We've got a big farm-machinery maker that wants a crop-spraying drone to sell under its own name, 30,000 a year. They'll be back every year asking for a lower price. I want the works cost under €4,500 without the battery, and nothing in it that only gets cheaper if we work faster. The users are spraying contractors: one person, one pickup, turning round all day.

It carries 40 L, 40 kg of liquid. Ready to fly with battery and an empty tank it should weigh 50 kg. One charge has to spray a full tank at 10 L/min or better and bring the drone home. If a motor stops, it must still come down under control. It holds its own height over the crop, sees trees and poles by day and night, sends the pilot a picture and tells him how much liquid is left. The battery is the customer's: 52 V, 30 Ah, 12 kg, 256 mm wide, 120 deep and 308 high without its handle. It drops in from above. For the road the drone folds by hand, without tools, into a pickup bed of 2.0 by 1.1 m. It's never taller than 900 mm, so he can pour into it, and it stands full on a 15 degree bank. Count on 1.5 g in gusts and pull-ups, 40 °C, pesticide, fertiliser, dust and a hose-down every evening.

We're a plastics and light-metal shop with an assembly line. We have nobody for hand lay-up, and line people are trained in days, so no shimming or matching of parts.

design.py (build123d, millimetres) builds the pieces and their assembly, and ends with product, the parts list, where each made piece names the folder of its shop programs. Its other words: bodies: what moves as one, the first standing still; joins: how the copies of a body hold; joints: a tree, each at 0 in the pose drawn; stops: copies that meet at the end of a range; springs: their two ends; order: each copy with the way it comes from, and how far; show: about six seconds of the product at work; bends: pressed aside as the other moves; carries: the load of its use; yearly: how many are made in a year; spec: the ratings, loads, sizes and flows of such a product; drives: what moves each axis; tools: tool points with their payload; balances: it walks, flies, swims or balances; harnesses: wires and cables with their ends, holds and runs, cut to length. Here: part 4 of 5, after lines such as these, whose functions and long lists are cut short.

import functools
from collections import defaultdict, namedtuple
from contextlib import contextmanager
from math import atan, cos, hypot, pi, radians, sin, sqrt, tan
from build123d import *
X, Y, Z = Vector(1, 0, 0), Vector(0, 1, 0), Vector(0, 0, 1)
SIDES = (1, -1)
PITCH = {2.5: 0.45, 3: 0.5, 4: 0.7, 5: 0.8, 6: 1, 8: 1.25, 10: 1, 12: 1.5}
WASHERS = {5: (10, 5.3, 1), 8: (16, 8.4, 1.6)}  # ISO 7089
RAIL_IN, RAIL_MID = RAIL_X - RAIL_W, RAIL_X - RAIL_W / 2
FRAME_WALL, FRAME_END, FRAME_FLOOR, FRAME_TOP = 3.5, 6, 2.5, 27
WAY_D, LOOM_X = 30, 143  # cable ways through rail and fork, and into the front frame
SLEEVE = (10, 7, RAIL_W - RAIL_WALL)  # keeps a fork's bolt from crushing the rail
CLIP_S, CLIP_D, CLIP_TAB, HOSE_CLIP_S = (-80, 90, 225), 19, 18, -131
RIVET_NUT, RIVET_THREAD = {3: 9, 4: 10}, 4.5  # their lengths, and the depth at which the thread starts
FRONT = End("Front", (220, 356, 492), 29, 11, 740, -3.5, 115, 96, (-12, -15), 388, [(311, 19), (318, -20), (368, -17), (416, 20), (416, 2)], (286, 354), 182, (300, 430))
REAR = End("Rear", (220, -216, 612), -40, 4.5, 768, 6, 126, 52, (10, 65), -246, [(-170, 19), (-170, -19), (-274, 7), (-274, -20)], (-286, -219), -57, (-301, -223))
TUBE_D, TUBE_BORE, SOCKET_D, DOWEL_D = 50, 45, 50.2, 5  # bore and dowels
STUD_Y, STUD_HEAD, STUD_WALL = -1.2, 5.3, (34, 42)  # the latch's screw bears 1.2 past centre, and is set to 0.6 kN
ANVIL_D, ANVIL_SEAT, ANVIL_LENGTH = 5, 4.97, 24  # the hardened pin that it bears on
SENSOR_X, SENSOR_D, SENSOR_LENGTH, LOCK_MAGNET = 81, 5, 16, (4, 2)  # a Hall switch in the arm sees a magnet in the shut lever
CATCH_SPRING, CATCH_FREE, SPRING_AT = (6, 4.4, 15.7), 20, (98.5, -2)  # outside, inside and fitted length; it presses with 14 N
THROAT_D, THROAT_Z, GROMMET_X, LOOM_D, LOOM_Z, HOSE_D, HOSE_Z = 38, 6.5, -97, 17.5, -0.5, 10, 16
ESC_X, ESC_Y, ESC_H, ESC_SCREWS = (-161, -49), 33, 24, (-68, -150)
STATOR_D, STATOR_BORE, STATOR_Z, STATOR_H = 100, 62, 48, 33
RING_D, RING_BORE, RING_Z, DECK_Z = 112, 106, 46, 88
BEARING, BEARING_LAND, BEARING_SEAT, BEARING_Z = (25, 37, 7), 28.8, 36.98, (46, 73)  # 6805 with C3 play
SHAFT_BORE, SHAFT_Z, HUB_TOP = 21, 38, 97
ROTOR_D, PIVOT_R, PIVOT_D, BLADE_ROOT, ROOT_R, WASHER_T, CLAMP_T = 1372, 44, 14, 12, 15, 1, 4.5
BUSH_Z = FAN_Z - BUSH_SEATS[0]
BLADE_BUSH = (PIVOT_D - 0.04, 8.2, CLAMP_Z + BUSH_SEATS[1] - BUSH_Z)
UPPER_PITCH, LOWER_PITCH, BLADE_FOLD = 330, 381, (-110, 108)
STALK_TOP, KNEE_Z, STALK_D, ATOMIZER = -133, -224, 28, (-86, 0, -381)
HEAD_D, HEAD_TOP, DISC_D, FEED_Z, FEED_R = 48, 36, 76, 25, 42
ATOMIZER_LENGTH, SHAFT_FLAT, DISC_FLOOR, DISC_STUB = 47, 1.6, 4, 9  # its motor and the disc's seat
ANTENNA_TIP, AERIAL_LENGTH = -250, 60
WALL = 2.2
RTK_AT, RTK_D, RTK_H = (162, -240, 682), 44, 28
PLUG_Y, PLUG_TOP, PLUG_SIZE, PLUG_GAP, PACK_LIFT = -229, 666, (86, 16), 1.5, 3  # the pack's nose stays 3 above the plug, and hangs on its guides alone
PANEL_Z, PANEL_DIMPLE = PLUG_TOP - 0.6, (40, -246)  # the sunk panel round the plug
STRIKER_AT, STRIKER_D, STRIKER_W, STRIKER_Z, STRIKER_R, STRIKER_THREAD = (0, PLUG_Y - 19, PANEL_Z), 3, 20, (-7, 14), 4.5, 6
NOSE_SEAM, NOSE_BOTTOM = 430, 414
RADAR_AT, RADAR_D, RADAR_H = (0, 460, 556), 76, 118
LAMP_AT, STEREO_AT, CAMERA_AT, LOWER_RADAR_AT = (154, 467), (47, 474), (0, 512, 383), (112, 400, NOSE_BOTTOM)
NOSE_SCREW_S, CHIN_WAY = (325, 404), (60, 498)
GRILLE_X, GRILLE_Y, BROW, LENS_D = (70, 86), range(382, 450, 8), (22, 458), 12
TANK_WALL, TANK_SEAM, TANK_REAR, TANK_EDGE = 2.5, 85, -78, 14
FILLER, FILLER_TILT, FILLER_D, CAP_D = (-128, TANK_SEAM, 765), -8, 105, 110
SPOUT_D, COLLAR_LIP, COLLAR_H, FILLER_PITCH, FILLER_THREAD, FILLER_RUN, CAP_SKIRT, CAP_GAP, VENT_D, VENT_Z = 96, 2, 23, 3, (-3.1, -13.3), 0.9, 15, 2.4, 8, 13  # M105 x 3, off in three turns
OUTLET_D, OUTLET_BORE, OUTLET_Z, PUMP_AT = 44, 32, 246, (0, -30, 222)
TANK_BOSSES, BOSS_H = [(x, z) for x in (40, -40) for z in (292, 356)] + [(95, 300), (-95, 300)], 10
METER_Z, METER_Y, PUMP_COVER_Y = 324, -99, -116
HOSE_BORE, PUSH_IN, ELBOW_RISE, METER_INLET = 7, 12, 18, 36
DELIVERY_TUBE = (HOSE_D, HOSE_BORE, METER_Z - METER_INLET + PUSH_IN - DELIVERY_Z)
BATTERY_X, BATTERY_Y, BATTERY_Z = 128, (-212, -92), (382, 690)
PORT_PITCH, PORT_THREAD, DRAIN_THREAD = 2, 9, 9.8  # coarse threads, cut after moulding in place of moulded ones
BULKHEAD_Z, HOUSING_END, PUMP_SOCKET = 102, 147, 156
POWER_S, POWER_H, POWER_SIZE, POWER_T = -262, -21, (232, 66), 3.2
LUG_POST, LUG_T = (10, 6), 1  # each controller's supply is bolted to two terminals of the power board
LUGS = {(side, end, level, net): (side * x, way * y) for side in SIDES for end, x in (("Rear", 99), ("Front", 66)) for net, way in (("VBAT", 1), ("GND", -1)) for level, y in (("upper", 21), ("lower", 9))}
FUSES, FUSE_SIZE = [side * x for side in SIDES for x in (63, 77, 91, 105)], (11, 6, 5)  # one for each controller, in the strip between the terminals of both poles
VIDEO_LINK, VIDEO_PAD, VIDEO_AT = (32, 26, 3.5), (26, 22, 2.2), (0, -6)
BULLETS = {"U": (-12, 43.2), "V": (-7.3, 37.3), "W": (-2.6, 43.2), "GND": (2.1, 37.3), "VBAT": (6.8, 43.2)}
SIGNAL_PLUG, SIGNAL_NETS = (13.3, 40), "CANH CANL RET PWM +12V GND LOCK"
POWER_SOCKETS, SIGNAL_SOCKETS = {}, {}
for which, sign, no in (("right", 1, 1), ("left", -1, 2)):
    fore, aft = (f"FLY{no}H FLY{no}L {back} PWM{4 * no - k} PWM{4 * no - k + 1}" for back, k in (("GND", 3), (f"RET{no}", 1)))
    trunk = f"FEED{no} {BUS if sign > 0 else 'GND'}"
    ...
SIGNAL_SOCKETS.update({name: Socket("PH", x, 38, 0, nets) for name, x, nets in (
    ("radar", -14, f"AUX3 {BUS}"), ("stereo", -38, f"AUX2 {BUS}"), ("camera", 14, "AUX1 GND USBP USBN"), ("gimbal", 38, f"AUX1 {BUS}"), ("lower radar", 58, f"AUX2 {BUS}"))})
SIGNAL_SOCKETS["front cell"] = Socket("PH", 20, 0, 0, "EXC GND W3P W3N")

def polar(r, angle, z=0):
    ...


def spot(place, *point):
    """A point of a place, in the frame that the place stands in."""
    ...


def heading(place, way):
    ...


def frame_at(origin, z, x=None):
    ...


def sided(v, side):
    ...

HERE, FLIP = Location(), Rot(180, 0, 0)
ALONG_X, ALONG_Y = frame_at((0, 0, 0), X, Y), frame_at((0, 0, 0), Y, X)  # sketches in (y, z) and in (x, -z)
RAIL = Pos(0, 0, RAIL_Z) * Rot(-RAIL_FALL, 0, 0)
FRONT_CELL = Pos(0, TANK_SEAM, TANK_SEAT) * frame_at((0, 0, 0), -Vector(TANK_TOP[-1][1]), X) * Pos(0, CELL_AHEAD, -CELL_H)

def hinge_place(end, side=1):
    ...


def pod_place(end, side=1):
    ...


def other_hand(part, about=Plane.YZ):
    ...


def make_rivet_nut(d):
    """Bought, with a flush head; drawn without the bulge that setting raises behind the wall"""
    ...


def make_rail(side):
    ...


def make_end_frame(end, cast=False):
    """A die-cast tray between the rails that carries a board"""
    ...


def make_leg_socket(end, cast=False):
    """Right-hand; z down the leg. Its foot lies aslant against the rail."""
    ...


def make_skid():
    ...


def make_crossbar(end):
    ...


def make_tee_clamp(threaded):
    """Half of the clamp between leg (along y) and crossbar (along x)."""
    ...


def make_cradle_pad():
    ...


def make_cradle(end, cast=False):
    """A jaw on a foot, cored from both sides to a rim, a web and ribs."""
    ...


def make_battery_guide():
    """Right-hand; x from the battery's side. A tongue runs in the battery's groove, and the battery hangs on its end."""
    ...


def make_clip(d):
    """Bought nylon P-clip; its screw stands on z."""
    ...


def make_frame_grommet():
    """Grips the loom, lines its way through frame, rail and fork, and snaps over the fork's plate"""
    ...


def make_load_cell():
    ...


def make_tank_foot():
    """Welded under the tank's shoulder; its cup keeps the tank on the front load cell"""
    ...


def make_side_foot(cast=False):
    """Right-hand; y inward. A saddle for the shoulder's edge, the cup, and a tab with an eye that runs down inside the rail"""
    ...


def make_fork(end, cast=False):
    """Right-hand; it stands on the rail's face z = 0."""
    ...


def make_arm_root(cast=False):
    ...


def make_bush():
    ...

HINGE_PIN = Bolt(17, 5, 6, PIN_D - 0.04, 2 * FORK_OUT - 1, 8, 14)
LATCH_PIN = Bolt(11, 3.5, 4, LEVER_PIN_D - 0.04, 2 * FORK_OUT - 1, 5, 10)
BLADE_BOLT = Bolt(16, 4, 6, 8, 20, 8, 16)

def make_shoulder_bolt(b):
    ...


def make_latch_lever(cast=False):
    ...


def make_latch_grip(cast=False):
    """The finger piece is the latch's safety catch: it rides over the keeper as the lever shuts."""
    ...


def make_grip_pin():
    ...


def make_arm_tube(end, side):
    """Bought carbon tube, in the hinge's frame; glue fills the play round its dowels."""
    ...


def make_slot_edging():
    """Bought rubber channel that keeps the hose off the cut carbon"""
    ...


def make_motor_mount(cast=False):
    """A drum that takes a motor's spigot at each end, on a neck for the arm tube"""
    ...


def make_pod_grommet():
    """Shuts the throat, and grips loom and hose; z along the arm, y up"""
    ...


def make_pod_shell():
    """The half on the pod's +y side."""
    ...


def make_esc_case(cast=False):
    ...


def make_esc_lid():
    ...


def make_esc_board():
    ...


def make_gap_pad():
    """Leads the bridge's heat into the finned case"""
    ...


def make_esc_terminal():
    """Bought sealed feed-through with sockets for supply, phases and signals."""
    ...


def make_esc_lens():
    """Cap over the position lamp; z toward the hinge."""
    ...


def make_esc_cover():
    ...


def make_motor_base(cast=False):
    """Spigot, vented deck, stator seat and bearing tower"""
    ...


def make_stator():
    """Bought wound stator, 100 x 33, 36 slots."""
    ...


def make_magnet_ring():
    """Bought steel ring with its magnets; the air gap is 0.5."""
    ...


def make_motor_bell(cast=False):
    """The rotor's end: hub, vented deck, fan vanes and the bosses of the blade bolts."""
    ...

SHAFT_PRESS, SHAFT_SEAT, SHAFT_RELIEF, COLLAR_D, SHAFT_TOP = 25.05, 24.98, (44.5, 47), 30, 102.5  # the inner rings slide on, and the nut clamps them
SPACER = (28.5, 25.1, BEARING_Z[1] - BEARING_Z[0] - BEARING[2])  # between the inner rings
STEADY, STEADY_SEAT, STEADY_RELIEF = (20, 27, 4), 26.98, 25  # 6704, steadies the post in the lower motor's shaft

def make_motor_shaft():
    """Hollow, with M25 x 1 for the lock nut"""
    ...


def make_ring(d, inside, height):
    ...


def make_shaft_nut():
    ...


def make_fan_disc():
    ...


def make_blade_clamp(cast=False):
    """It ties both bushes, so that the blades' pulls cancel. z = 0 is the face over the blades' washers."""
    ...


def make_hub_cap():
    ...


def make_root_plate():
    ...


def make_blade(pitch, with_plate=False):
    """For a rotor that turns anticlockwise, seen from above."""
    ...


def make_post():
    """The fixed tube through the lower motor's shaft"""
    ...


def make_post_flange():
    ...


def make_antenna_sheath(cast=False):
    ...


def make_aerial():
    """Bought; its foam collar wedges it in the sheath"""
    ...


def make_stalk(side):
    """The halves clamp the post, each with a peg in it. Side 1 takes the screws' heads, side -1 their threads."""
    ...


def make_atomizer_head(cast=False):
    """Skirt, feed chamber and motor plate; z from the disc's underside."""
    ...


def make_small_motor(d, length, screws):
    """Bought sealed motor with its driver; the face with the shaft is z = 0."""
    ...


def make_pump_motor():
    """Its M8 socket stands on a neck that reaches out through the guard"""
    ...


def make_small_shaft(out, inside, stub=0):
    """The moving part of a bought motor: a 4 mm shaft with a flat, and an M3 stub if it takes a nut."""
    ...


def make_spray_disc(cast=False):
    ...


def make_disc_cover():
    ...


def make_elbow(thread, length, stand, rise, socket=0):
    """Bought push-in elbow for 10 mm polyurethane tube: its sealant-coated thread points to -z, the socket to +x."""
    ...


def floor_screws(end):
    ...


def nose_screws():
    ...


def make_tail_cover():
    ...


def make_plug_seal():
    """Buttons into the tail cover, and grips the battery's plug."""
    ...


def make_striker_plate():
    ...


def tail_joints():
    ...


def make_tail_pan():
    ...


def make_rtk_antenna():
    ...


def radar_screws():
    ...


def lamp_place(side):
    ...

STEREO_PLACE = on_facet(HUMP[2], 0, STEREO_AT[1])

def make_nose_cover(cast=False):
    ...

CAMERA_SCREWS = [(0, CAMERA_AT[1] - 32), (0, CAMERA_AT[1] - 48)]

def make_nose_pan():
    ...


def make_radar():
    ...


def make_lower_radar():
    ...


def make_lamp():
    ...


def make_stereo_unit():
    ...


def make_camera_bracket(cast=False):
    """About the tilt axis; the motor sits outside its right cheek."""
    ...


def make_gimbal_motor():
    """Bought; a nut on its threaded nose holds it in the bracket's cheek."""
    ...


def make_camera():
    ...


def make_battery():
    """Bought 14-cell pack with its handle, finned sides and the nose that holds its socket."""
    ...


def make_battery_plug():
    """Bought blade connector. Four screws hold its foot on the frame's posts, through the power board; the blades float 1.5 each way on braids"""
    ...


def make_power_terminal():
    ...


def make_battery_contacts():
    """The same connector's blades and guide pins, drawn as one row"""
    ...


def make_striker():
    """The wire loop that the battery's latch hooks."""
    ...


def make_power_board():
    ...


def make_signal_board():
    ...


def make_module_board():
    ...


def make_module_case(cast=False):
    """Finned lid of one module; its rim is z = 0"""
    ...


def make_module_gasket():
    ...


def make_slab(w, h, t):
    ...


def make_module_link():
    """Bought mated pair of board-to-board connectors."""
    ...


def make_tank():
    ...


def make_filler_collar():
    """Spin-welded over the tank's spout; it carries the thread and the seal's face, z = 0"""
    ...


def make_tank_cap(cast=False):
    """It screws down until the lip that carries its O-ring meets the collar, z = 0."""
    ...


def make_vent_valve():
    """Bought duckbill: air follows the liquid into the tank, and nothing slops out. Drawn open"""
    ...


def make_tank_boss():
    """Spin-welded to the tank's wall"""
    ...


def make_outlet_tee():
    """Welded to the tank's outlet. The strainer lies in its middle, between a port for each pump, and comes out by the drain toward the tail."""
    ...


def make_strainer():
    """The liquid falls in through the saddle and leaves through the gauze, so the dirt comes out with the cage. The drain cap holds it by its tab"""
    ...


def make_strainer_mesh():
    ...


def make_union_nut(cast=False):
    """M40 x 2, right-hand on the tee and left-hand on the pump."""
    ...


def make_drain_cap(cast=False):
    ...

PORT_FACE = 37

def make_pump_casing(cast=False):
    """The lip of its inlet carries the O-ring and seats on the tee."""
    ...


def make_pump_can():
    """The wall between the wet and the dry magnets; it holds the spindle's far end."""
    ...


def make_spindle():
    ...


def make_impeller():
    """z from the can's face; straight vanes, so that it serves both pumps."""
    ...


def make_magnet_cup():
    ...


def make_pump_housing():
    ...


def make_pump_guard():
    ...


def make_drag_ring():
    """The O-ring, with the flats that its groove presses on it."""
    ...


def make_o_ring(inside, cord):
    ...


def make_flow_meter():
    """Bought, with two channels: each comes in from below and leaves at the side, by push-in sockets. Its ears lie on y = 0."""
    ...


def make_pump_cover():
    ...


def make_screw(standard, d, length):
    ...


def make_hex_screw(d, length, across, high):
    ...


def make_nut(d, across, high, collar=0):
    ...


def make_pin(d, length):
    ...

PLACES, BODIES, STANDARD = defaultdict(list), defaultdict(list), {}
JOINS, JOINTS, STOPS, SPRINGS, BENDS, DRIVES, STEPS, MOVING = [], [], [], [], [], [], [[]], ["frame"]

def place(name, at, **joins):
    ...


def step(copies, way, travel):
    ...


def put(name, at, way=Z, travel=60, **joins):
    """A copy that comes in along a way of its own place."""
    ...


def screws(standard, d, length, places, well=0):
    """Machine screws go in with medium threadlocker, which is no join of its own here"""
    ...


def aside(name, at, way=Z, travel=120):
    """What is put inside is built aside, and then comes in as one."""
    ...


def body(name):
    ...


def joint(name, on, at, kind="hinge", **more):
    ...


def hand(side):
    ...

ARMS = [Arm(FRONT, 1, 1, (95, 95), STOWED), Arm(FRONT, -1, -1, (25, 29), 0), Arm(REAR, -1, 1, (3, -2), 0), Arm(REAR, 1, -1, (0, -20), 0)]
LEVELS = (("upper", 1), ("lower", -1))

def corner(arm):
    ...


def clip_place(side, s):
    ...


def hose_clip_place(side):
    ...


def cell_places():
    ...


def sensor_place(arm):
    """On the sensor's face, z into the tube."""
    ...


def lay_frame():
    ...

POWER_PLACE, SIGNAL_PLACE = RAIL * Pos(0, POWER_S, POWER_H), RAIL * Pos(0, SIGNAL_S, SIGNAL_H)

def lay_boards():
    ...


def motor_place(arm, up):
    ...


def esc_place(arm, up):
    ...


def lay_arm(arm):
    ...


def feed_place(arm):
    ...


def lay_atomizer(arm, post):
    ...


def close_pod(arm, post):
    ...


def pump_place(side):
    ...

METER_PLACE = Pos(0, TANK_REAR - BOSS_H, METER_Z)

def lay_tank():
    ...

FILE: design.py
CAMERA = Pos(*CAMERA_AT)
GIMBAL = CAMERA * Pos(22.1, 0, 0) * ALONG_X * Rot(0, 0, 90)


def lay_covers():
    put("Pump cover", HERE, -Y)
    screws("TAPPING", 3.5, 9.5, [frame_at((x, TANK_REAR - BOSS_H - WALL, z), -Y) for x, z in TANK_BOSSES[4:]])
    put("Tail pan", HERE, -Z, 40)
    screws("ISO7380", 4, 8, [at * Pos(0, 0, WALL) for at in floor_screws(REAR)], 60)
    with aside("tail cover", HERE):
        cover = put("Tail cover", HERE)
        legs = [Pos(*STRIKER_AT) * Pos(side * STRIKER_W / 2, 0, 0) for side in SIDES]
        with aside("striker", HERE, Z, 30):
            loop = put("Battery striker", Pos(*STRIKER_AT))
            put("Striker plate", Pos(*STRIKER_AT), -Z, 15, weld=loop)
        step([place("Thin nut M3", at * Pos(0, 0, PLUG_TOP - WALL - PANEL_Z) * FLIP) for at in legs], -Z, 15)
        for side in SIDES:
            put("Positioning antenna", Pos(sided(RTK_AT, side)))
            put("Antenna nut", Pos(sided(RTK_AT, side) - Z * WALL) * FLIP)
    screws("TAPPING", 2.9, 9.5, [Pos(at - Z * WALL) * FLIP for at in tail_joints()], 100)
    put("Plug seal", HERE, Z, 40, snap=cover)


def lay_chin():
    with aside("nose pan", HERE, -Z, 60):
        put("Nose pan", HERE)
        put("Lower radar", Pos(*LOWER_RADAR_AT), -Z)
        screws("ISO7380", 3, 8, [Pos(*LOWER_RADAR_AT) * Pos(x, 0, WALL) for x in (20, -20)])
        with aside("camera", HERE, -Z):
            put("Camera bracket", CAMERA)
            step([place("Gimbal nut", GIMBAL * Pos(0, 0, -3.15) * FLIP)], -Z, 40)
            with body("camera"):
                eye = put("Camera", CAMERA, -Z)
                shaft = place("Gimbal shaft", GIMBAL * Rot(0, 0, -90), glue=eye)
            motor = place("Gimbal motor", GIMBAL)
            step([motor, shaft], X, 40)
        screws("TAPPING", 2.9, 9.5, [Pos(x, y, NOSE_BOTTOM - 2.5) * FLIP for x, y in CAMERA_SCREWS])
    screws("ISO7380", 4, 8, [at * Pos(0, 0, WALL) for at in floor_screws(FRONT)], 60)
    joint("camera", "frame", GIMBAL, range=[-90, 20])
    DRIVES.append({"joint": "camera", "by": [motor, shaft], "rated": 0.02, "peak": 0.04, "speed": 90})


def lay_nose():
    with aside("nose cover", HERE, Z, 190):
        put("Nose cover", HERE)
        put("Radar", Pos(*RADAR_AT))
        screws("ISO7380", 3, 8, radar_screws())
        put("Stereo unit", STEREO_PLACE, -Z, 30)
        for side in SIDES:
            put("Lens ring", STEREO_PLACE * Pos(side * STEREO_AT[0], 0, 0), Z, 15)
            put("Lamp", lamp_place(side))
            screws("ISO7380", 3, 6, [lamp_place(side) * Pos(0, y, -WALL) * FLIP for y in (22, -22)])
    screws("ISO7380", 3, 10, [at * Pos(0, 0, WALL) for at in nose_screws()])


lay_frame()
lay_boards()
for an_arm in ARMS:
    lay_arm(an_arm)
for number, an_arm in enumerate(ARMS, 1):
    if an_arm.end is REAR:
        with body(f"{corner(an_arm)} arm"):
            lay_atomizer(an_arm, f"Post-{number}")
screws("ISO7380", 5, 6, [POWER_PLACE * Pos(*at, POWER_T + LUG_POST[1] + LUG_T) for at in LUGS.values()])
lay_chin()
lay_nose()
lay_tank()
for number, an_arm in enumerate(ARMS, 1):
    with body(f"{corner(an_arm)} arm"):
        close_pod(an_arm, f"Post-{number}")
lay_covers()
with body("battery"):
    put("Battery", HERE, Z, 380)
joint("battery", "frame", Pos(0, sum(BATTERY_Y) / 2, 480), "slide", range=[0, 380], comes_out=True)


# ---- Wiring
# 52 V, 216 A in loaded hover: battery (its button switches all, with precharge and short-circuit protection) > battery plug > power board.
#   Eight rotors: an 80 A fuse for each positive wire > M5 lugs > AWG8 pair (27 A in hover, 54 A at rated torque, 77 A for seconds) > bullets > speed controller > bullets > three AWG8 phases. Sensorless, no brake.
#   Pumps and atomizers have their own drivers: on each side a 2 A fuse > pump and flow meter, and a 4 A fuse > rear arm > atomizer.
#   Nose: on each side a 2 A fuse > trunk > signal board; from there 0.5 A fuses > radar; switched lamps.
# 12 V from four 100 V, 1 A converters: one on each trunk feeds the three modules through a diode; one camera and gimbal; one stereo unit and lower radar.
# Throttle: each side has its own CAN line, front controllers - avionics module - rear controllers, screened and ended in the controllers.
#   Each controller also has its own PWM wire into an optocoupler. No signal wire joins the motors' return.
# A third CAN bus, 250 kbit/s, joins battery, pumps, atomizers, flow meter, sensors and the spray and avionics modules. All transceivers bear 60 V.
# The camera's video goes by USB to the video link in the radio module, and out by the two aerials.
# Load cells go to the spray module. Each lock sensor goes to its arm's upper controller; the avionics module won't arm unless all four levers lie shut on their arms.
# There is no stop button: the remote control stops the motors. All boards are varnished; lugs and plugs are sealed with silicone grease.
# An arm's lugs and plugs pass its grommet one by one, so that it comes off with its loom.

HARNESSES = []
SUPPLY_AMPS, PHASE_AMPS = 54, 60  # at the rated 12 N m and 1,900 rpm
ARMS_ON, PAN_ON, TANK_IN = "@right atomizer", "@nose pan", "Flow meter-1"  # the steps after which plugs go in
COLOURS = ("red", "black", "white", "blue", "green", "yellow")
FLIGHT_CABLE = "screened twisted flex cable"
LUG_TAILS = {"Front": {"GND": (110, 100), "VBAT": (90, 92)}, "Rear": {"GND": (73, 66), "VBAT": (60, 60)}}  # upper, lower


def points(at, *local):
    return [tuple(spot(at, *q)) for q in local]


def lead(copy, at, point, out, by="lead", **more):
    return {"on": copy, "by": by, "at": tuple(spot(at, *point)), "out": tuple(heading(at, out)), **more}


def hold(at, point, along, **by):
    return {"at": tuple(spot(at, *point)), "along": tuple(heading(at, along).normalized()), **by}


def tail_plug(name, after=ARMS_ON):
    return {"board": "Power board-1", "ref": f"J{list(POWER_SOCKETS).index(name) + 1}", "keyed": "label and length", "after": after}


def nose_plug(name, after=ARMS_ON, **more):
    return {"board": "Signal board-1", "ref": f"J{list(SIGNAL_SOCKETS).index(name) + 1}", "keyed": "label and length", "after": after, **more}


def lug(key):
    return lead(f"Power terminal-{list(LUGS).index(key) + 1}", POWER_PLACE, (*LUGS[key], POWER_T + LUG_POST[1]), X * key[0], "ring M5", row=tuple(heading(RAIL, Z)), after=ARMS_ON)


def bullets(no, at, nets):
    sockets = {net: (ESC_X[1], *BULLETS[net]) for net in nets}
    middle = sum(map(Vector, sockets.values()), Vector()) / len(nets)
    return lead(f"Controller terminal-{no}", at, middle, X, "bullet", amps=80, mm2=10, pins=dict(zip(nets, points(at, *sockets.values()))))


def cable(start, end, nets, amps=0.05, mm2=0.14, kind="cable"):
    nets = nets.split()
    return {"kind": f"{len(nets)}x{mm2} {kind}", "from": start, "to": end, "cores": [[net, str(k + 1), str(k + 1), COLOURS[k], amps if k < 2 else 0.05] for k, net in enumerate(nets)]}


def coax(start, end):
    return {"kind": "coax", "d": 1.4, "from": start, "to": end}


def clip_hold(copy, at, d, after):
    return hold(at, (0, -CLIP_TAB, d / 2 + 1), X, by=copy, after=after)


def single(name, after, a, b, via, nets, amps, kind="cable"):
    HARNESSES.append({"name": name, "after": after, "ends": {"a": a, "b": b}, "runs": [["a", *via, "b"]], "cables": [cable("a", "b", nets, amps, kind=kind)]})


def hose(name, a, b, via, holds):
    HARNESSES.append({"name": name.capitalize(), "after": TANK_IN, "ends": {"a": a, "b": b}, "holds": holds, "runs": [["a", *via, "b"]],
                      "cables": [{"kind": f"black PU hose {HOSE_D}x{HOSE_BORE}", "d": HOSE_D, "from": "a", "to": "b"}]})


def arm_harness(arm, number, nets):
    """From the grommet in the frame, across the hinge and through the tube to both controllers. nets: of its flight cable."""
    pod, hinge, end, side = pod_place(arm.end, arm.side), hinge_place(arm.end, arm.side), arm.end, arm.side
    h = {"name": f"{corner(arm)} arm".capitalize(), "after": f"@{corner(arm)} lower controller",
         "ends": {"lock": lead(f"Lock sensor-{number}", sensor_place(arm), (0, 0, SENSOR_LENGTH), Z), "strip": hold(pod, (GROMMET_X + 22, 0, LOOM_Z), X, by="strip", body=f"{corner(arm)} arm")},
         "holds": {"frame": hold(RAIL, (side * (RAIL_IN - 4), end.way, 0), X, by=f"Frame grommet-{number}", after=f"@{corner(arm)} latch"), "pod": hold(pod, (GROMMET_X, 0, LOOM_Z), X, by=f"Pod grommet-{number}")},
         "runs": [{"via": ["frame", 745 if end is FRONT else 780, *points(hinge, (12, -28, 0), (50, -8 if end is FRONT else -11, 0), (250, 0, side * 9), (500, 0, 0)), "pod"], "cover": "braid"},
                  {"via": ["lock", end.length - 155, *points(hinge, (110, -17, 0), (400, -16, 0)), "pod"], "cover": "twisted"}, ["pod", 22, "strip"]],
         "wires": [[net, f"lock.{k + 1}", f"upper signals.{k + 5}", f"AWG26 silicone {COLOURS[k]}", 0.01] for k, net in enumerate(SIGNAL_NETS.split()[4:])],
         "cables": [cable("bus", "strip", nets, kind=FLIGHT_CABLE)]}
    for k, (level, up) in enumerate(LEVELS):
        at, motor, no = esc_place(arm, up), motor_place(arm, up), 2 * number - 1 + k
        h["ends"].update({level: bullets(no, at, ("GND", "VBAT")), f"{level} signals": lead(f"Controller terminal-{no}", at, (ESC_X[1], *SIGNAL_PLUG), X, "JST GH 7", row=tuple(heading(at, Z)), keyed="side", fitted_in_place=True)})
        h["runs"] += [["pod", 145, *points(at, (-50, 2, 6), (-18, 3, 12), (-8, 4, 26), (-20, 4, 39)), level], ["strip", 95, *points(at, (-45, 8, 10), (-28, 13, 25), (-34, 13, 38)), f"{level} signals"]]
        for net, colour in (("GND", "black"), ("VBAT", "red")):
            h["ends"][f"{level} {net}"] = lug((side, end.name, level, net))
            h["runs"].append(["frame" if end is REAR else "aft", LUG_TAILS[end.name][net][k], f"{level} {net}"])
            h["wires"].append([net, f"{level} {net}.1", f"{level}.{net}", f"AWG8 silicone {colour}", SUPPLY_AMPS])
        h["wires"] += [[f"{nets.split()[core]}>{net}", f"strip.{core + 1}", f"{level} signals.{pin}", f"AWG26 silicone {COLOURS[core]}", 0.05] for pin, (core, net) in enumerate(zip((0, 1, 2, 3 + k), SIGNAL_NETS.split()), 1)]
        HARNESSES.append({"name": f"Phases {no}", "after": f"@{corner(arm)} {level} controller", "ends": {"a": lead(f"Stator-{no}", motor, (0, 40, STATOR_Z - 5), -Z, row=tuple(heading(motor, X))), "b": bullets(no, at, "UVW")},
                          "runs": [["a", 62, *points(motor, (-6, 40, 18)), "b"]], "wires": [[net, f"a.{n}", f"b.{net}", "AWG8 silicone black", PHASE_AMPS] for n, net in enumerate("UVW", 1)]})
    HARNESSES.append(h)
    return h


def wire_rear(arm, number):
    pod, side, which = pod_place(arm.end, arm.side), arm.side, hand(arm.side)
    h, (x, _, z), pump = arm_harness(arm, number, POWER_SOCKETS[f"{which} arm"].nets), ATOMIZER, SIDES.index(side) + 1
    h["ends"].update({"bus": tail_plug(f"{which} arm", f"@{corner(arm)} latch"), "spray": tail_plug(f"{which} atomizer", f"@{corner(arm)} latch"),
                      "atomizer": lead(f"Atomizer motor-{number - 2}", pod, (x + 13.4, 0, z + HEAD_TOP + ATOMIZER_LENGTH - 0.6), (X + Z).normalized(), "M8 4", after=f"@{which} atomizer")})
    h["runs"] += [["frame", length, *points(RAIL, (side * 100, -255, 10)), end] for end, length in (("bus", 145), ("spray", 165))]
    h["runs"].append(["pod", 380, *points(pod, (-40, 0, -4), (-6, 0, -26), (-6, 0, -150), (-5, 0, -215), (-36, 0, -254)), "atomizer"])
    h["cables"].append(cable("spray", "atomizer", POWER_SOCKETS[f"{which} atomizer"].nets, 2.9, 0.25, kind="flex cable"))
    hose(f"{which} hose", lead("Flow meter-1", HERE, (side * 86, METER_Y, METER_Z + 6), X * side, "fitting"), lead(f"Check valve-{number - 2}", feed_place(arm), (ELBOW_RISE, 0, FEED_R - 26.5), X, "fitting"),
         [305, (side * 150, -88, 380), (side * 160, -76, 490), "rail", 800, (side * 188, -200, 546), *points(hinge_place(REAR, side), (90, 0, -side * 46), (134, 0, -side * 24), (200, 0, -side * 10)), "pod",
          450, *points(pod, (-45, 0, 16), (-20, 0, 11), (-3, 0, -6), (2.5, 0, -30), (2.5, 0, -150), (2, 0, -222), (-36, 0, -282))],
         {"rail": clip_hold(f"Hose clip-{pump}", hose_clip_place(side), HOSE_D, TANK_IN), "pod": hold(pod, (GROMMET_X, 0, HOSE_Z), X, by=f"Pod grommet-{number}")})


def wire_front(arm, number):
    """The front arm's supply runs on along the rail to the tail, tied to all else that goes that way."""
    pod, side, which, out = pod_place(arm.end, arm.side), arm.side, hand(arm.side), tuple(heading(RAIL, -Y))
    h = arm_harness(arm, number, SIGNAL_SOCKETS[f"{which} arm"].nets)
    h["ends"].update({"bus": nose_plug(f"{which} arm"), "trunk": nose_plug(f"{which} trunk"), "tail": tail_plug(f"{which} trunk"), "weigh": nose_plug(f"{which} cell"),
                      "flight": nose_plug(f"{which} flight"), "tail flight": tail_plug(f"{which} flight"),
                      "sky": nose_plug(f"{which} sky", exit=out), "air": nose_plug(f"{which} air", exit=out), "cell": lead(f"Load cell-{number}", cell_places()[number - 1], (22, 0, 2.2), X, after=ARMS_ON),
                      "antenna": lead(f"Positioning antenna-{number}", Pos(sided(RTK_AT, side)), (0, 0, -11), -Z), "aerial": lead(f"Aerial-{number}", pod, (0, 0, ANTENNA_TIP + 2 + AERIAL_LENGTH), Z, "SMA")})
    h["holds"].update({f"clip {k}": clip_hold(f"Cable clip-{3 * number - 3 + k}", clip_place(side, s), CLIP_D, ARMS_ON) for k, s in enumerate(CLIP_S, 1)})
    h["holds"].update({"fore": hold(RAIL, (side * LOOM_X, 318, 14), Y), "aft": hold(RAIL, (side * 143, -228, 40), (side, 3, 0))})
    h["runs"] += [{"via": ["aft", 165, *points(RAIL, (side * 152, -170, 28)), "clip 1", 175, "clip 2", 138, "clip 3", 100, "fore", 100, *points(RAIL, (side * 133, 368, 8)), "frame"], "cover": "ties"},
                  ["clip 2", 125, *points(RAIL, (side * 161, 48, 22), (side * 166, 24, 35)), "cell"], ["pod", 320, *points(pod, (-30, 0, 0), (15, 0, 0), (0, 0, -30)), "aerial"]]
    h["runs"] += [["aft", length, end] for end, length in (("tail", 155), ("tail flight", 140), ("antenna", 90))]
    h["runs"] += [["fore", length, end] for end, length in (("trunk", 95), ("flight", 130), ("weigh", 105), ("sky", 100), ("air", 110))] + [["frame", 155, "bus"]]
    h["cables"] += [cable("tail", "trunk", POWER_SOCKETS[f"{which} trunk"].nets, 0.8), cable("tail flight", "flight", POWER_SOCKETS[f"{which} flight"].nets, kind=FLIGHT_CABLE),
                    cable("weigh", "cell", SIGNAL_SOCKETS[f"{which} cell"].nets, 0.01), coax("sky", "antenna"), coax("air", "aerial")]
    branch_to_tank(h, side, number)


def branch_to_tank(h, side, number):
    """Pumps and flow meter are plugged, so that the tank comes out."""
    nets, late = POWER_SOCKETS[f"{hand(side)} pump"].nets, {"after": TANK_IN}
    h["ends"].update({"spray": tail_plug(f"{hand(side)} pump"), "pump": lead(f"Pump motor-{number}", pump_place(side), (0, 0, PUMP_SOCKET), Z, "M8 4", exit=tuple(Z), keyed="length", **late)})
    h["holds"]["tank"] = hold(HERE, (side * 137, -35, 410), Z, by="tape", on="Tank-1", **late)
    h["runs"] += [["aft", 175, *points(RAIL, (side * 90, -266, 32)), "spray"], ["clip 1", 195, (side * 152, -38, 530), "tank", 195, "pump"]]
    h["cables"].append(cable("spray", "pump", nets, 1.6))
    if side > 0:
        h["ends"]["meter"] = lead("Flow meter-1", METER_PLACE, (74, -8, 20), X, "M8 4", keyed="length", **late)
        h["runs"].append(["tank", 125, (142, -70, METER_Z + 30), "meter"])
        h["cables"].append(cable("spray", "meter", nets))


def wire_nose():
    units = {"radar": (lead("Radar-1", HERE, RADAR_AT, -Z), 135, [], 0.25), "stereo": (lead("Stereo unit-1", STEREO_PLACE, (-36, 0, -WALL - 20), -Z), 135, [], 0.3),
             "lower radar": (lead("Lower radar-1", HERE, LOWER_RADAR_AT, Z), 185, [(85, 445, 470)], 0.4),
             "camera": (lead("Camera-1", CAMERA, (-16, 0, 0), -X), 260, [(-40, 465, 460), (-CHIN_WAY[0], CHIN_WAY[1], NOSE_BOTTOM)], 0.2),
             "gimbal": (lead("Gimbal motor-1", GIMBAL, (0, 0, 14), Z), 220, [(50, 465, 470), (*CHIN_WAY, NOSE_BOTTOM)], 0.3),
             **{f"{hand(side)} lamp": (lead(f"Lamp-{k}", lamp_place(side), (0, 0, 0), -Z), 160, [], 0.12) for k, side in enumerate(SIDES, 1)}}
    for name, (end, length, via, amps) in units.items():
        over = points(RAIL, (SIGNAL_SOCKETS[name].x * 1.1, FRONT.frame[1], FRAME_TOP + 7))
        single(name.capitalize(), PAN_ON, nose_plug(name, PAN_ON, fitted_in_place=name == "camera"), end, [length, *over, *via], SIGNAL_SOCKETS[name].nets, amps, "twisted flex cable" if name == "camera" else "cable")
    single("Front cell", PAN_ON, nose_plug("front cell", PAN_ON), lead("Load cell-3", FRONT_CELL, (22, 0, 2.2), X), [195, *points(FRONT_CELL, (38, 6, -14), (36, 24, -42))], SIGNAL_SOCKETS["front cell"].nets, 0.01)


for number, an_arm in enumerate(ARMS, 1):
    (wire_front if an_arm.end is FRONT else wire_rear)(an_arm, number)
wire_nose()


def copies(name, piece):
    return [at * piece for at in PLACES[name]]


if __name__ == "__main__":
    assembly = Compound(children=[
        *copies("Right rail", make_rail(1)),  # Right rail
        *copies("Left rail", make_rail(-1)),  # Left rail
        *copies("Rail sleeve", make_ring(*SLEEVE)),  # Rail sleeve
        *copies("Rivet nut M3", make_rivet_nut(3)),  # Rivet nut M3
        *copies("Rivet nut M4", make_rivet_nut(4)),  # Rivet nut M4
        *copies("Front frame", make_end_frame(FRONT)),  # Front frame
        *copies("Rear frame", make_end_frame(REAR)),  # Rear frame
        *copies("Front right fork", make_fork(FRONT)),  # Front right fork
        *copies("Front left fork", other_hand(make_fork(FRONT))),  # Front left fork
        *copies("Rear right fork", make_fork(REAR)),  # Rear right fork
        *copies("Rear left fork", other_hand(make_fork(REAR))),  # Rear left fork
        *copies("Front right leg socket", make_leg_socket(FRONT)),  # Front right leg socket
        *copies("Front left leg socket", other_hand(make_leg_socket(FRONT))),  # Front left leg socket
        *copies("Rear right leg socket", make_leg_socket(REAR)),  # Rear right leg socket
        *copies("Rear left leg socket", other_hand(make_leg_socket(REAR))),  # Rear left leg socket
        *copies("Skid", make_skid()),  # Skid
        *copies("Front crossbar", make_crossbar(FRONT)),  # Front crossbar
        *copies("Rear crossbar", make_crossbar(REAR)),  # Rear crossbar
        *copies("Tee clamp", make_tee_clamp(True)),  # Tee clamp
        *copies("Tee clamp cap", make_tee_clamp(False)),  # Tee clamp cap
        *copies("Front cradle", make_cradle(FRONT)),  # Front cradle
        *copies("Rear cradle", make_cradle(REAR)),  # Rear cradle
        *copies("Cradle pad", make_cradle_pad()),  # Cradle pad
        *copies("Right battery guide", make_battery_guide()),  # Right battery guide
        *copies("Left battery guide", other_hand(make_battery_guide())),  # Left battery guide
        *copies("Cable clip", make_clip(CLIP_D)),  # Cable clip
        *copies("Hose clip", make_clip(HOSE_D)),  # Hose clip
        *copies("Frame grommet", make_frame_grommet()),  # Frame grommet
        *copies("Load cell", make_load_cell()),  # Load cell
        *copies("Lock sensor", make_pin(SENSOR_D, SENSOR_LENGTH)),  # Lock sensor
        *copies("Lock magnet", make_pin(*LOCK_MAGNET)),  # Lock magnet
        *copies("Arm root", make_arm_root()),  # Arm root
        *copies("Hinge bush", make_bush()),  # Hinge bush
        *copies("Hinge pin", make_shoulder_bolt(HINGE_PIN)),  # Hinge pin
        *copies("Latch pin", make_shoulder_bolt(LATCH_PIN)),  # Latch pin
        *copies("Latch lever", make_latch_lever()),  # Latch lever
        *copies("Latch screw", make_hex_screw(8, 25, 13, STUD_HEAD)),  # Latch screw
        *copies("Latch grip", make_latch_grip()),  # Latch grip
        *copies("Grip pin", make_grip_pin()),  # Grip pin
        *copies("Catch spring", make_ring(*CATCH_SPRING)),  # Catch spring
        *copies("Latch anvil", make_pin(ANVIL_D, ANVIL_LENGTH)),  # Latch anvil
        *copies("Slot edging", make_slot_edging()),  # Slot edging
        *copies("Front right tube", make_arm_tube(FRONT, 1)),  # Front right tube
        *copies("Front left tube", make_arm_tube(FRONT, -1)),  # Front left tube
        *copies("Rear right tube", make_arm_tube(REAR, 1)),  # Rear right tube
        *copies("Rear left tube", make_arm_tube(REAR, -1)),  # Rear left tube
        *copies("Motor mount", make_motor_mount()),  # Motor mount
        *copies("Pod grommet", make_pod_grommet()),  # Pod grommet
        *copies("Left pod shell", make_pod_shell()),  # Left pod shell
        *copies("Right pod shell", other_hand(make_pod_shell(), Plane.XZ)),  # Right pod shell
        *copies("Controller case", make_esc_case()),  # Controller case
        *copies("Controller board", make_esc_board()),  # Controller board
        *copies("Controller terminal", make_esc_terminal()),  # Controller terminal
        *copies("Gap pad", make_gap_pad()),  # Gap pad
        *copies("Controller lid", make_esc_lid()),  # Controller lid
        *copies("Controller lens", make_esc_lens()),  # Controller lens
        *copies("Controller cover", make_esc_cover()),  # Controller cover
        *copies("Motor base", make_motor_base()),  # Motor base
        *copies("Stator", make_stator()),  # Stator
        *copies("Magnet ring", make_magnet_ring()),  # Magnet ring
        *copies("Motor bell", make_motor_bell()),  # Motor bell
        *copies("Motor shaft", make_motor_shaft()),  # Motor shaft
        *copies("Bearing outer ring", make_ring(BEARING[1], 29.3, BEARING[2])),  # Bearing outer ring
        *copies("Bearing inner ring", make_ring(BEARING_LAND, BEARING[0], BEARING[2])),  # Bearing inner ring
        *copies("Bearing spacer", make_ring(*SPACER)),  # Bearing spacer
        *copies("Steady outer ring", make_ring(STEADY[1], 23, STEADY[2])),  # Steady outer ring
        *copies("Steady inner ring", make_ring(22.5, STEADY[0], STEADY[2])),  # Steady inner ring
        *copies("Shaft nut", make_shaft_nut()),  # Shaft nut
        *copies("Fan disc", make_fan_disc()),  # Fan disc
        *copies("Blade clamp", make_blade_clamp()),  # Blade clamp
        *copies("Blade bolt", make_shoulder_bolt(BLADE_BOLT)),  # Blade bolt
        *copies("Blade washer", make_ring(2 * ROOT_R, PIVOT_D + 0.2, WASHER_T)),  # Blade washer
        *copies("Blade bush", make_ring(*BLADE_BUSH)),  # Blade bush
        *copies("Blade drag ring", make_drag_ring()),  # Blade drag ring
        *copies("Hub cap", make_hub_cap()),  # Hub cap
        *copies("Root plate", make_root_plate()),  # Root plate
        *copies("Upper CCW blade", make_blade(UPPER_PITCH)),  # Upper CCW blade
        *copies("Upper CW blade", other_hand(make_blade(UPPER_PITCH), Plane.XZ)),  # Upper CW blade
        *copies("Lower CCW blade", make_blade(LOWER_PITCH)),  # Lower CCW blade
        *copies("Lower CW blade", other_hand(make_blade(LOWER_PITCH), Plane.XZ)),  # Lower CW blade
        *copies("Post", make_post()),  # Post
        *copies("Post flange", make_post_flange()),  # Post flange
        *copies("Antenna sheath", make_antenna_sheath()),  # Antenna sheath
        *copies("Aerial", make_aerial()),  # Aerial
        *copies("Stalk", make_stalk(-1)),  # Stalk
        *copies("Stalk cover", make_stalk(1)),  # Stalk cover
        *copies("Atomizer head", make_atomizer_head()),  # Atomizer head
        *copies("Atomizer motor", make_small_motor(28, ATOMIZER_LENGTH, 19)),  # Atomizer motor
        *copies("Atomizer shaft", make_small_shaft(HEAD_TOP - DISC_FLOOR, ATOMIZER_LENGTH - 4.1, DISC_STUB)),  # Atomizer shaft
        *copies("Spray disc", make_spray_disc()),  # Spray disc
        *copies("Disc cover", make_disc_cover()),  # Disc cover
        *copies("Check valve", make_elbow(10, 6, FEED_R - 26.5, ELBOW_RISE)),  # Check valve
        *copies("Tail cover", make_tail_cover()),  # Tail cover
        *copies("Tail pan", make_tail_pan()),  # Tail pan
        *copies("Positioning antenna", make_rtk_antenna()),  # Positioning antenna
        *copies("Antenna nut", make_nut(12, 18, 6)),  # Antenna nut
        *copies("Nose cover", make_nose_cover()),  # Nose cover
        *copies("Nose pan", make_nose_pan()),  # Nose pan
        *copies("Radar", make_radar()),  # Radar
        *copies("Lower radar", make_lower_radar()),  # Lower radar
        *copies("Stereo unit", make_stereo_unit()),  # Stereo unit
        *copies("Lens ring", make_ring(15, LENS_D, 3)),  # Lens ring
        *copies("Lamp", make_lamp()),  # Lamp
        *copies("Camera bracket", make_camera_bracket()),  # Camera bracket
        *copies("Camera", make_camera()),  # Camera
        *copies("Gimbal motor", make_gimbal_motor()),  # Gimbal motor
        *copies("Gimbal nut", make_nut(10, 13, 2.5)),  # Gimbal nut
        *copies("Gimbal shaft", make_small_shaft(16.1, 9.9)),  # Gimbal shaft
        *copies("Battery", make_battery()),  # Battery
        *copies("Battery plug", make_battery_plug()),  # Battery plug
        *copies("Battery contacts", make_battery_contacts()),  # Battery contacts
        *copies("Battery striker", make_striker()),  # Battery striker
        *copies("Striker plate", make_striker_plate()),  # Striker plate
        *copies("Plug seal", make_plug_seal()),  # Plug seal
        *copies("Power terminal", make_power_terminal()),  # Power terminal
        *copies("Supply fuse", make_slab(*FUSE_SIZE)),  # Supply fuse
        *copies("Power board", make_power_board()),  # Power board
        *copies("Signal board", make_signal_board()),  # Signal board
        *copies("Avionics board", make_module_board()),  # Avionics board
        *copies("Spray board", make_module_board()),  # Spray board
        *copies("Radio board", make_module_board()),  # Radio board
        *copies("Module case", make_module_case()),  # Module case
        *copies("Module gasket", make_module_gasket()),  # Module gasket
        *copies("Module link", make_module_link()),  # Module link
        *copies("Vent membrane", make_pin(8, 0.3)),  # Vent membrane
        *copies("Video link", make_slab(*VIDEO_LINK)),  # Video link
        *copies("Video link pad", make_slab(*VIDEO_PAD)),  # Video link pad
        *copies("Tank", make_tank()),  # Tank
        *copies("Tank foot", make_tank_foot()),  # Tank foot
        *copies("Right tank foot", make_side_foot()),  # Right tank foot
        *copies("Left tank foot", other_hand(make_side_foot(), Plane.XZ)),  # Left tank foot
        *copies("Filler collar", make_filler_collar()),  # Filler collar
        *copies("Tank cap", make_tank_cap()),  # Tank cap
        *copies("Vent valve", make_vent_valve()),  # Vent valve
        *copies("Cap seal", make_o_ring(94, 3)),  # Cap seal
        *copies("Tank boss", make_tank_boss()),  # Tank boss
        *copies("Outlet tee", make_outlet_tee()),  # Outlet tee
        *copies("Strainer", make_strainer()),  # Strainer
        *copies("Strainer mesh", make_strainer_mesh()),  # Strainer mesh
        *copies("Drain cap", make_drain_cap()),  # Drain cap
        *copies("Drain seal", make_o_ring(23, 2)),  # Drain seal
        *copies("Union nut", make_union_nut()),  # Union nut
        *copies("Union seal", make_o_ring(33, 2)),  # Union seal
        *copies("Pump casing", make_pump_casing()),  # Pump casing
        *copies("Pump can", make_pump_can()),  # Pump can
        *copies("Can seal", make_o_ring(48.4, 2)),  # Can seal
        *copies("Spindle", make_spindle()),  # Spindle
        *copies("Impeller", make_impeller()),  # Impeller
        *copies("Impeller magnet", make_ring(22, 12.05, 14)),  # Impeller magnet
        *copies("Magnet cup", make_magnet_cup()),  # Magnet cup

        *copies("Pump housing", make_pump_housing()),  # Pump housing
        *copies("Pump motor", make_pump_motor()),  # Pump motor
        *copies("Pump shaft", make_small_shaft(10, 25.9)),  # Pump shaft
        *copies("Pump guard", make_pump_guard()),  # Pump guard
        *copies("Pump elbow", make_elbow(12, 9, PUMP_AT[1] - PORT_FACE - METER_Y, ELBOW_RISE, PUSH_IN)),  # Pump elbow
        *copies("Delivery tube", make_ring(*DELIVERY_TUBE)),  # Delivery tube
        *copies("Flow meter", make_flow_meter()),  # Flow meter
        *copies("Pump cover", make_pump_cover()),  # Pump cover
        *copies("Lock nut M8", make_nut(8, 13, 6.8, 2.4)),  # Lock nut M8
        *copies("Lock nut M5", make_nut(5, 8, 4.7, 1.5)),  # Lock nut M5
        *copies("Lock nut M3", make_nut(3, 5.5, 2.4, 1.6)),  # Lock nut M3
        *copies("Washer M8", make_ring(*WASHERS[8])),  # Washer M8
        *copies("Washer M5", make_ring(*WASHERS[5])),  # Washer M5
        *copies("Thin nut M3", make_nut(3, 5.5, 1.5)),  # Thin nut M3
        *copies("Thin nut M8", make_nut(8, 13, 4)),  # Thin nut M8
        *copies("Dowel 5x6", make_pin(DOWEL_D, 6)),  # Dowel 5x6
        *copies("Countersunk screw M5x14", make_screw("ISO10642", 5, 14)),  # Countersunk screw M5x14
        *copies("Cap screw M4x16", make_screw("ISO4762", 4, 16)),  # Cap screw M4x16
        *copies("Cap screw M4x25", make_screw("ISO4762", 4, 25)),  # Cap screw M4x25
        *copies("Cap screw M5x10", make_screw("ISO4762", 5, 10)),  # Cap screw M5x10
        *copies("Cap screw M5x45", make_screw("ISO4762", 5, 45)),  # Cap screw M5x45
        *copies("Cap screw M6x40", make_screw("ISO4762", 6, 40)),  # Cap screw M6x40
        *copies("Button screw M3x10", make_screw("ISO7380", 3, 10)),  # Button screw M3x10
        *copies("Button screw M3x12", make_screw("ISO7380", 3, 12)),  # Button screw M3x12
        *copies("Button screw M3x16", make_screw("ISO7380", 3, 16)),  # Button screw M3x16
        *copies("Button screw M3x6", make_screw("ISO7380", 3, 6)),  # Button screw M3x6
        *copies("Button screw M3x8", make_screw("ISO7380", 3, 8)),  # Button screw M3x8
        *copies("Button screw M4x12", make_screw("ISO7380", 4, 12)),  # Button screw M4x12
        *copies("Button screw M4x14", make_screw("ISO7380", 4, 14)),  # Button screw M4x14
        *copies("Button screw M4x35", make_screw("ISO7380", 4, 35)),  # Button screw M4x35
        *copies("Button screw M5x6", make_screw("ISO7380", 5, 6)),  # Button screw M5x6
        *copies("Tapping screw 2.9x6.5", make_screw("TAPPING", 2.9, 6.5)),  # Tapping screw 2.9x6.5
        *copies("Button screw M4x8", make_screw("ISO7380", 4, 8)),  # Button screw M4x8
        *copies("Tapping screw 2.9x9.5", make_screw("TAPPING", 2.9, 9.5)),  # Tapping screw 2.9x9.5
        *copies("Tapping screw 3.5x13", make_screw("TAPPING", 3.5, 13)),  # Tapping screw 3.5x13
        *copies("Tapping screw 3.5x32", make_screw("TAPPING", 3.5, 32)),  # Tapping screw 3.5x32
        *copies("Tapping screw 3.5x9.5", make_screw("TAPPING", 3.5, 9.5)),  # Tapping screw 3.5x9.5
        *copies("Tapping screw 4.2x16", make_screw("TAPPING", 4.2, 16)),  # Tapping screw 4.2x16
    ])


def thread(male, d, start, end, pitch=None):
    return {"male": male, "d": d, "pitch": pitch or PITCH[d], "from": tuple(start), "to": tuple(end)}


def tapped(points, way, depth):
    return [thread(False, 3, at, Vector(at) + way * depth) for at in points]


def port_thread(male, d, mouth, way, length=PORT_THREAD):
    return thread(male, d, mouth, mouth + way * length, PORT_PITCH)


def rivet_thread(d):
    return [thread(False, d, -Z * RIVET_THREAD, -Z * RIVET_NUT[d])]


def bolt_thread(b):
    return [thread(True, b.thread, -Z * (b.grip + PITCH[b.thread]), -Z * (b.grip + b.length))]


def made(folder, material, finish, **more):
    return {"folder": folder, "material": material, "finish": finish, **more}


def bought(what, material, finish, grams, **more):
    return {"bought": what, "material": material, "finish": finish, "grams": grams, **more}


CAST, NYLON, WROUGHT, STAINLESS = "aluminium A380", "PA6-GF30", "aluminium 6061-T6", "stainless steel"
PAINT, BLACK, GREY = "#25262a paint", "#222327 plastic", "#9aa0a9 plastic"
CARBON = "roll-wrapped carbon fibre tube 50 x 45, cut and drilled"
MOTOR = "frameless brushless outer-rotor motor 10033, 48 rpm/V, 52 V 4 kW"
ATOMIZER_MOTOR = "sealed brushless motor 28 x 47 with driver and M8 socket, 52 V 150 W"
PUMP_MOTOR = "sealed brushless motor 36 x 30 with driver and M8 socket, 52 V 80 W"
STEADY_BEARING = "sealed ball bearing 6704, 20 x 27 x 4"
CONNECTOR = "floating battery blade connector 60 V 600 A with two signal blades, on a flanged foot"
GIMBAL_MOTOR = "gimbal motor 24 x 14 with driver and angle sensor, 12 V 3 W"
SPIN = {f"{corner(arm)} {level} rotor": 1440 * arm.sense * up for arm in ARMS for level, up in LEVELS}
SPREAD = {f"{corner(arm)} {level} blade {n + 1}": -k * arm.folded for arm in ARMS if arm.folded for level, up in LEVELS for n, k in enumerate(SIDES)}

product = {
    "name": "Coaxial eight-rotor spraying drone, 40 L",
    "yearly": 30000,
    "pieces": {
        "Right rail": made("right_rail", WROUGHT, PAINT),
        "Left rail": made("left_rail", WROUGHT, PAINT),
        "Rail sleeve": made("rail_sleeve", WROUGHT, "aluminium"),
        "Rivet nut M3": bought("flush-head rivet nut M3, 5 x 9", "stainless steel", STAINLESS, 0.8, threads=rivet_thread(3)),
        "Rivet nut M4": bought("flush-head rivet nut M4, 6 x 10", "stainless steel", STAINLESS, 1.1, threads=rivet_thread(4)),
        "Front frame": made("front_frame", CAST, PAINT),
        "Rear frame": made("rear_frame", CAST, PAINT),
        "Front right fork": made("front_right_fork", CAST, PAINT),
        "Front left fork": made("front_left_fork", CAST, PAINT),
        "Rear right fork": made("rear_right_fork", CAST, PAINT),
        "Rear left fork": made("rear_left_fork", CAST, PAINT),
        "Front right leg socket": made("front_right_leg_socket", CAST, PAINT),
        "Front left leg socket": made("front_left_leg_socket", CAST, PAINT),
        "Rear right leg socket": made("rear_right_leg_socket", CAST, PAINT),
        "Rear left leg socket": made("rear_left_leg_socket", CAST, PAINT),
        "Skid": made("skid", WROUGHT, PAINT),
        "Front crossbar": made("front_crossbar", WROUGHT, PAINT),
        "Rear crossbar": made("rear_crossbar", WROUGHT, PAINT),
        "Tee clamp": made("tee_clamp", NYLON, BLACK),
        "Tee clamp cap": made("tee_clamp_cap", NYLON, BLACK),
        "Front cradle": made("front_cradle", NYLON, BLACK),
        "Rear cradle": made("rear_cradle", NYLON, BLACK),
        "Cradle pad": bought("self-adhesive rubber pad 16 x 7 x 2", "rubber EPDM", "black rubber", 0.3),
        "Right battery guide": made("right_battery_guide", NYLON, BLACK),
        "Left battery guide": made("left_battery_guide", NYLON, BLACK),
        "Cable clip": bought("nylon P-clip 19 mm", "PA6", BLACK, 1.4),
        "Hose clip": bought("nylon P-clip 10 mm", "PA6", BLACK, 1),
        "Frame grommet": bought("snap-in sleeve grommet 30 x 38 for 17.5 mm cable", "rubber EPDM", "black rubber", 12),
        "Load cell": bought("button load cell 50 kg", "aluminium", "aluminium", 25),
        "Lock sensor": bought("potted Hall switch 5 x 16, 12 V, lets go 3 mm from its magnet", "PBT", BLACK, 1),
        "Lock magnet": {"bought": "MAGNET 4x2"},
        "Arm root": made("arm_root", CAST, PAINT),
        "Hinge bush": bought("PTFE-lined flanged bush 10 x 12 x 13", "bronze", "bronze", 5),
        "Hinge pin": made("hinge_pin", "bolt steel 23MnB4", "zinc steel", threads=bolt_thread(HINGE_PIN)),
        "Latch pin": made("latch_pin", "bolt steel 23MnB4", "zinc steel", threads=bolt_thread(LATCH_PIN)),
        "Latch lever": made("latch_lever", CAST, PAINT, threads=[thread(False, 8, *[(x, STUD_Y, 0) for x in STUD_WALL])]),
        "Latch screw": {"bought": "ISO4017 M8x25", "finish": STAINLESS},
        "Latch grip": made("latch_grip", NYLON, BLACK),
        "Grip pin": bought("round-head grooved pin ISO 8746, 4 x 28", "stainless steel", STAINLESS, 3),
        "Catch spring": made("catch_spring", "stainless steel 304", STAINLESS),
        "Latch anvil": bought("hardened stainless dowel pin ISO 8734, 5 x 24", "stainless steel", STAINLESS, 3.7),
        "Slot edging": bought("rubber edge channel for 2.5 mm walls, 95 long", "rubber EPDM", "black rubber", 1, flexible=True),
        "Front right tube": bought(CARBON, "carbon fibre", "#2b2d33 plastic", 335),
        "Front left tube": bought(CARBON, "carbon fibre", "#2b2d33 plastic", 335),
        "Rear right tube": bought(CARBON, "carbon fibre", "#2b2d33 plastic", 350),
        "Rear left tube": bought(CARBON, "carbon fibre", "#2b2d33 plastic", 350),
        "Motor mount": made("motor_mount", CAST, PAINT),
        "Pod grommet": made("pod_grommet", "TPE", "black rubber"),
        "Left pod shell": made("left_pod_shell", "PA6", BLACK),
        "Right pod shell": made("right_pod_shell", "PA6", BLACK),
        "Controller case": made("controller_case", CAST, PAINT),
        "Controller board": made("controller_board", "FR4", "green plastic"),
        "Controller terminal": bought("sealed feed-through terminal, five 5.5 mm bullet sockets 80 A and a booted 7-pole socket", "PBT", BLACK, 18),
        "Gap pad": bought("thermal gap pad 26 x 38", "silicone", "grey rubber", 6),
        "Controller lid": made("controller_lid", "PA6-GF30 V0", BLACK),
        "Controller lens": made("controller_lens", "PC", "#b9bcc0 plastic"),
        "Controller cover": made("controller_cover", NYLON, "#34363b plastic"),
        "Motor base": made("motor_base", CAST, PAINT),
        "Stator": bought(MOTOR, "copper", "copper", 800),
        "Magnet ring": bought(MOTOR, "steel", PAINT, 370),
        "Motor bell": made("motor_bell", CAST, PAINT, threads=[thread(False, 8, (k * PIVOT_R, 0, BUSH_Z), (k * PIVOT_R, 0, DECK_Z)) for k in SIDES]),
        "Motor shaft": made("motor_shaft", "stainless steel 303", STAINLESS, threads=[thread(True, 25, Z * SHAFT_Z, Z * SHAFT_RELIEF[0], 1)]),
        "Bearing outer ring": {"bought": "BEARING 6805"},
        "Bearing inner ring": {"bought": "BEARING 6805"},
        "Bearing spacer": made("bearing_spacer", WROUGHT, "aluminium"),
        "Steady outer ring": bought(STEADY_BEARING, "steel", STAINLESS, 3.6),
        "Steady inner ring": bought(STEADY_BEARING, "steel", STAINLESS, 2.2),
        "Shaft nut": bought("slotted self-locking nut M25 x 1", "steel", STAINLESS, 14, threads=[thread(False, 25, Z * 0, Z * 6, 1)]),
        "Fan disc": made("fan_disc", "aluminium 5052-H32", PAINT),
        "Blade clamp": made("blade_clamp", CAST, PAINT),
        "Blade bolt": made("blade_bolt", "bolt steel 23MnB4", "zinc steel", threads=bolt_thread(BLADE_BOLT)),
        "Blade washer": made("blade_washer", "acetal (POM)", "#c9cacc plastic"),
        "Blade bush": made("blade_bush", "stainless steel 303", STAINLESS),
        "Blade drag ring": {"bought": "ORING 19x2", "material": "rubber FKM"},
        "Hub cap": made("hub_cap", "TPE", BLACK),
        "Root plate": made("root_plate", "aluminium 7075-T6", "aluminium"),
        "Upper CCW blade": made("upper_ccw_blade", NYLON, "#272b35 plastic"),
        "Upper CW blade": made("upper_cw_blade", NYLON, "#272b35 plastic"),
        "Lower CCW blade": made("lower_ccw_blade", NYLON, "#272b35 plastic"),
        "Lower CW blade": made("lower_cw_blade", NYLON, "#272b35 plastic"),
        "Post": made("post", WROUGHT, PAINT),
        "Post flange": made("post_flange", NYLON, BLACK),
        "Antenna sheath": made("antenna_sheath", "ASA", BLACK),
        "Aerial": bought("sleeve dipole 2.4 and 5.8 GHz with foam collar and SMA socket", "brass", "brass", 4),
        "Stalk": made("stalk", NYLON, BLACK),
        "Stalk cover": made("stalk_cover", NYLON, BLACK),
        "Atomizer head": made("atomizer_head", "PP-GF30", BLACK),
        "Atomizer motor": bought(ATOMIZER_MOTOR, "aluminium", PAINT, 125, threads=tapped([Y * 9.5, Y * -9.5], Z, 6)),
        "Atomizer shaft": bought(ATOMIZER_MOTOR, "steel", STAINLESS, 8, threads=[thread(True, 3, Z * (DISC_FLOOR - HEAD_TOP), Z * (DISC_FLOOR - HEAD_TOP - DISC_STUB))]),
        "Spray disc": made("spray_disc", "acetal (POM)", BLACK),
        "Disc cover": made("disc_cover", "acetal (POM)", BLACK),
        "Check valve": bought("push-in elbow M10 x 1 for 10 mm tube, with anti-drip check valve", "PP", BLACK, 12, threads=[thread(True, 10, Z * -6, Z)]),
        "Tail cover": made("tail_cover", "ASA", GREY),
        "Tail pan": made("tail_pan", "ASA", GREY),
        "Positioning antenna": bought("RTK helix antenna, stud M12 x 1", "ASA", GREY, 35, threads=[thread(True, 12, Z * -11, Z * 0, 1)]),
        "Antenna nut": {"bought": "ISO4035 M12x1", "finish": STAINLESS},
        "Nose cover": made("nose_cover", "ASA", GREY),
        "Nose pan": made("nose_pan", "ASA", "#45474c plastic"),
        "Radar": bought("all-round phased-array radar, 52 V 12 W", "ASA", GREY, 420, threads=tapped([polar(26, a) for a in (90, 210, 330)], Z, 8)),
        "Lower radar": bought("downward and backward radar, 12 V 4 W", "ASA", BLACK, 130, threads=tapped([X * 20, X * -20], -Z, 8)),
        "Stereo unit": bought("stereo vision unit, 12 V 3 W", "aluminium", BLACK, 70, threads=[thread(True, LENS_D, (k * STEREO_AT[0], 0, -WALL), (k * STEREO_AT[0], 0, 3), 0.5) for k in SIDES]),
        "Lens ring": bought("S-mount lens lock ring M12 x 0.5", "aluminium", PAINT, 0.5, threads=[thread(False, LENS_D, Z * 0, Z * 3, 0.5)]),
        "Lamp": bought("twin LED spotlight with driver, 52 V 6 W", "aluminium", BLACK, 30, inside="chrome", threads=tapped([Y * 22, Y * -22], Z, 4.5)),
        "Camera bracket": made("camera_bracket", NYLON, BLACK),
        "Camera": bought("12 megapixel pilot camera with H.264 encoder and USB, 12 V 2 W", "aluminium", BLACK, 45),
        "Gimbal motor": bought(GIMBAL_MOTOR, "aluminium", PAINT, 22, threads=[thread(True, 10, Z * -6, Z * 0)]),
        "Gimbal nut": bought("panel nut M10 x 1", "brass", "nickel", 1.4, threads=[thread(False, 10, Z * 0, Z * 2.5)]),
        "Gimbal shaft": bought(GIMBAL_MOTOR, "steel", STAINLESS, 2.5),
        "Battery": bought("lithium flight battery 14S 52 V 30 Ah with latch, power button, precharge, protection and thermistors", "aluminium", "#43454b paint", 12000),  # its latch is inside it and hooks the striker
        "Battery plug": bought(CONNECTOR, "PBT", BLACK, 235),
        "Battery contacts": bought(CONNECTOR, "brass", "brass", 25),
        "Battery striker": made("battery_striker", "stainless steel 304", STAINLESS, threads=[thread(True, STRIKER_D, (k * STRIKER_W / 2, 0, STRIKER_Z[0]), (k * STRIKER_W / 2, 0, STRIKER_Z[0] + STRIKER_THREAD)) for k in SIDES]),
        "Striker plate": made("striker_plate", "stainless steel 304", STAINLESS),
        "Plug seal": made("plug_seal", "TPE", "black rubber"),
        "Power terminal": bought("solder-in screw terminal M5, 10 x 10 x 6, 85 A, with pins for 3.2 mm boards", "brass", "nickel", 4.5, threads=[thread(False, 5, Z * LUG_POST[1], Z * 0)]),
        "Supply fuse": bought("solder-down fuse 80 A, 75 V DC, 11 x 6 x 5", "ceramic", "white plastic", 1.5),
        "Power board": made("power_board", "FR4", "green plastic"),
        "Signal board": made("signal_board", "FR4", "green plastic"),
        "Avionics board": made("avionics_board", "FR4", "green plastic"),
        "Spray board": made("spray_board", "FR4", "green plastic"),
        "Radio board": made("radio_board", "FR4", "green plastic"),
        "Module case": made("module_case", CAST, PAINT),
        "Module gasket": made("module_gasket", "silicone", "black rubber"),
        "Module link": bought("screened board-to-board connector pair to 6 GHz, 2 x 14", "PBT", BLACK, 3),  # its other half is soldered to the signal board
        "Vent membrane": bought("self-adhesive membrane vent on a polyester ring, 8 mm", "PET", "white plastic", 0.02),
        "Video link": bought("solder-down OFDM video and control radio, 2.4 and 5.8 GHz, two aerials, 20 Mbit/s, USB and serial, 12 V 5 W", "aluminium", "nickel", 6),
        "Video link pad": bought("thermal gap pad 26 x 22", "silicone", "grey rubber", 4),
        "Tank": made("tank", "HDPE", "#e4e8ee plastic"),
        "Tank foot": made("tank_foot", "HDPE", "#e4e8ee plastic"),
        "Right tank foot": made("right_tank_foot", "HDPE", "#e4e8ee plastic"),
        "Left tank foot": made("left_tank_foot", "HDPE", "#e4e8ee plastic"),
        "Filler collar": made("filler_collar", "HDPE", "#e4e8ee plastic", threads=[thread(True, FILLER_D, *[Z * (z - FILLER_RUN) for z in FILLER_THREAD], FILLER_PITCH)]),
        "Tank cap": made("tank_cap", "PP", BLACK, threads=[thread(False, FILLER_D, Z * FILLER_THREAD[1], Z * FILLER_THREAD[0], FILLER_PITCH)]),
        "Vent valve": bought("snap-in duckbill valve 8 mm", "rubber FKM", "black rubber", 0.5),
        "Cap seal": {"bought": "ORING 94x3", "material": "rubber FKM"},
        "Tank boss": made("tank_boss", "HDPE", "#e4e8ee plastic"),
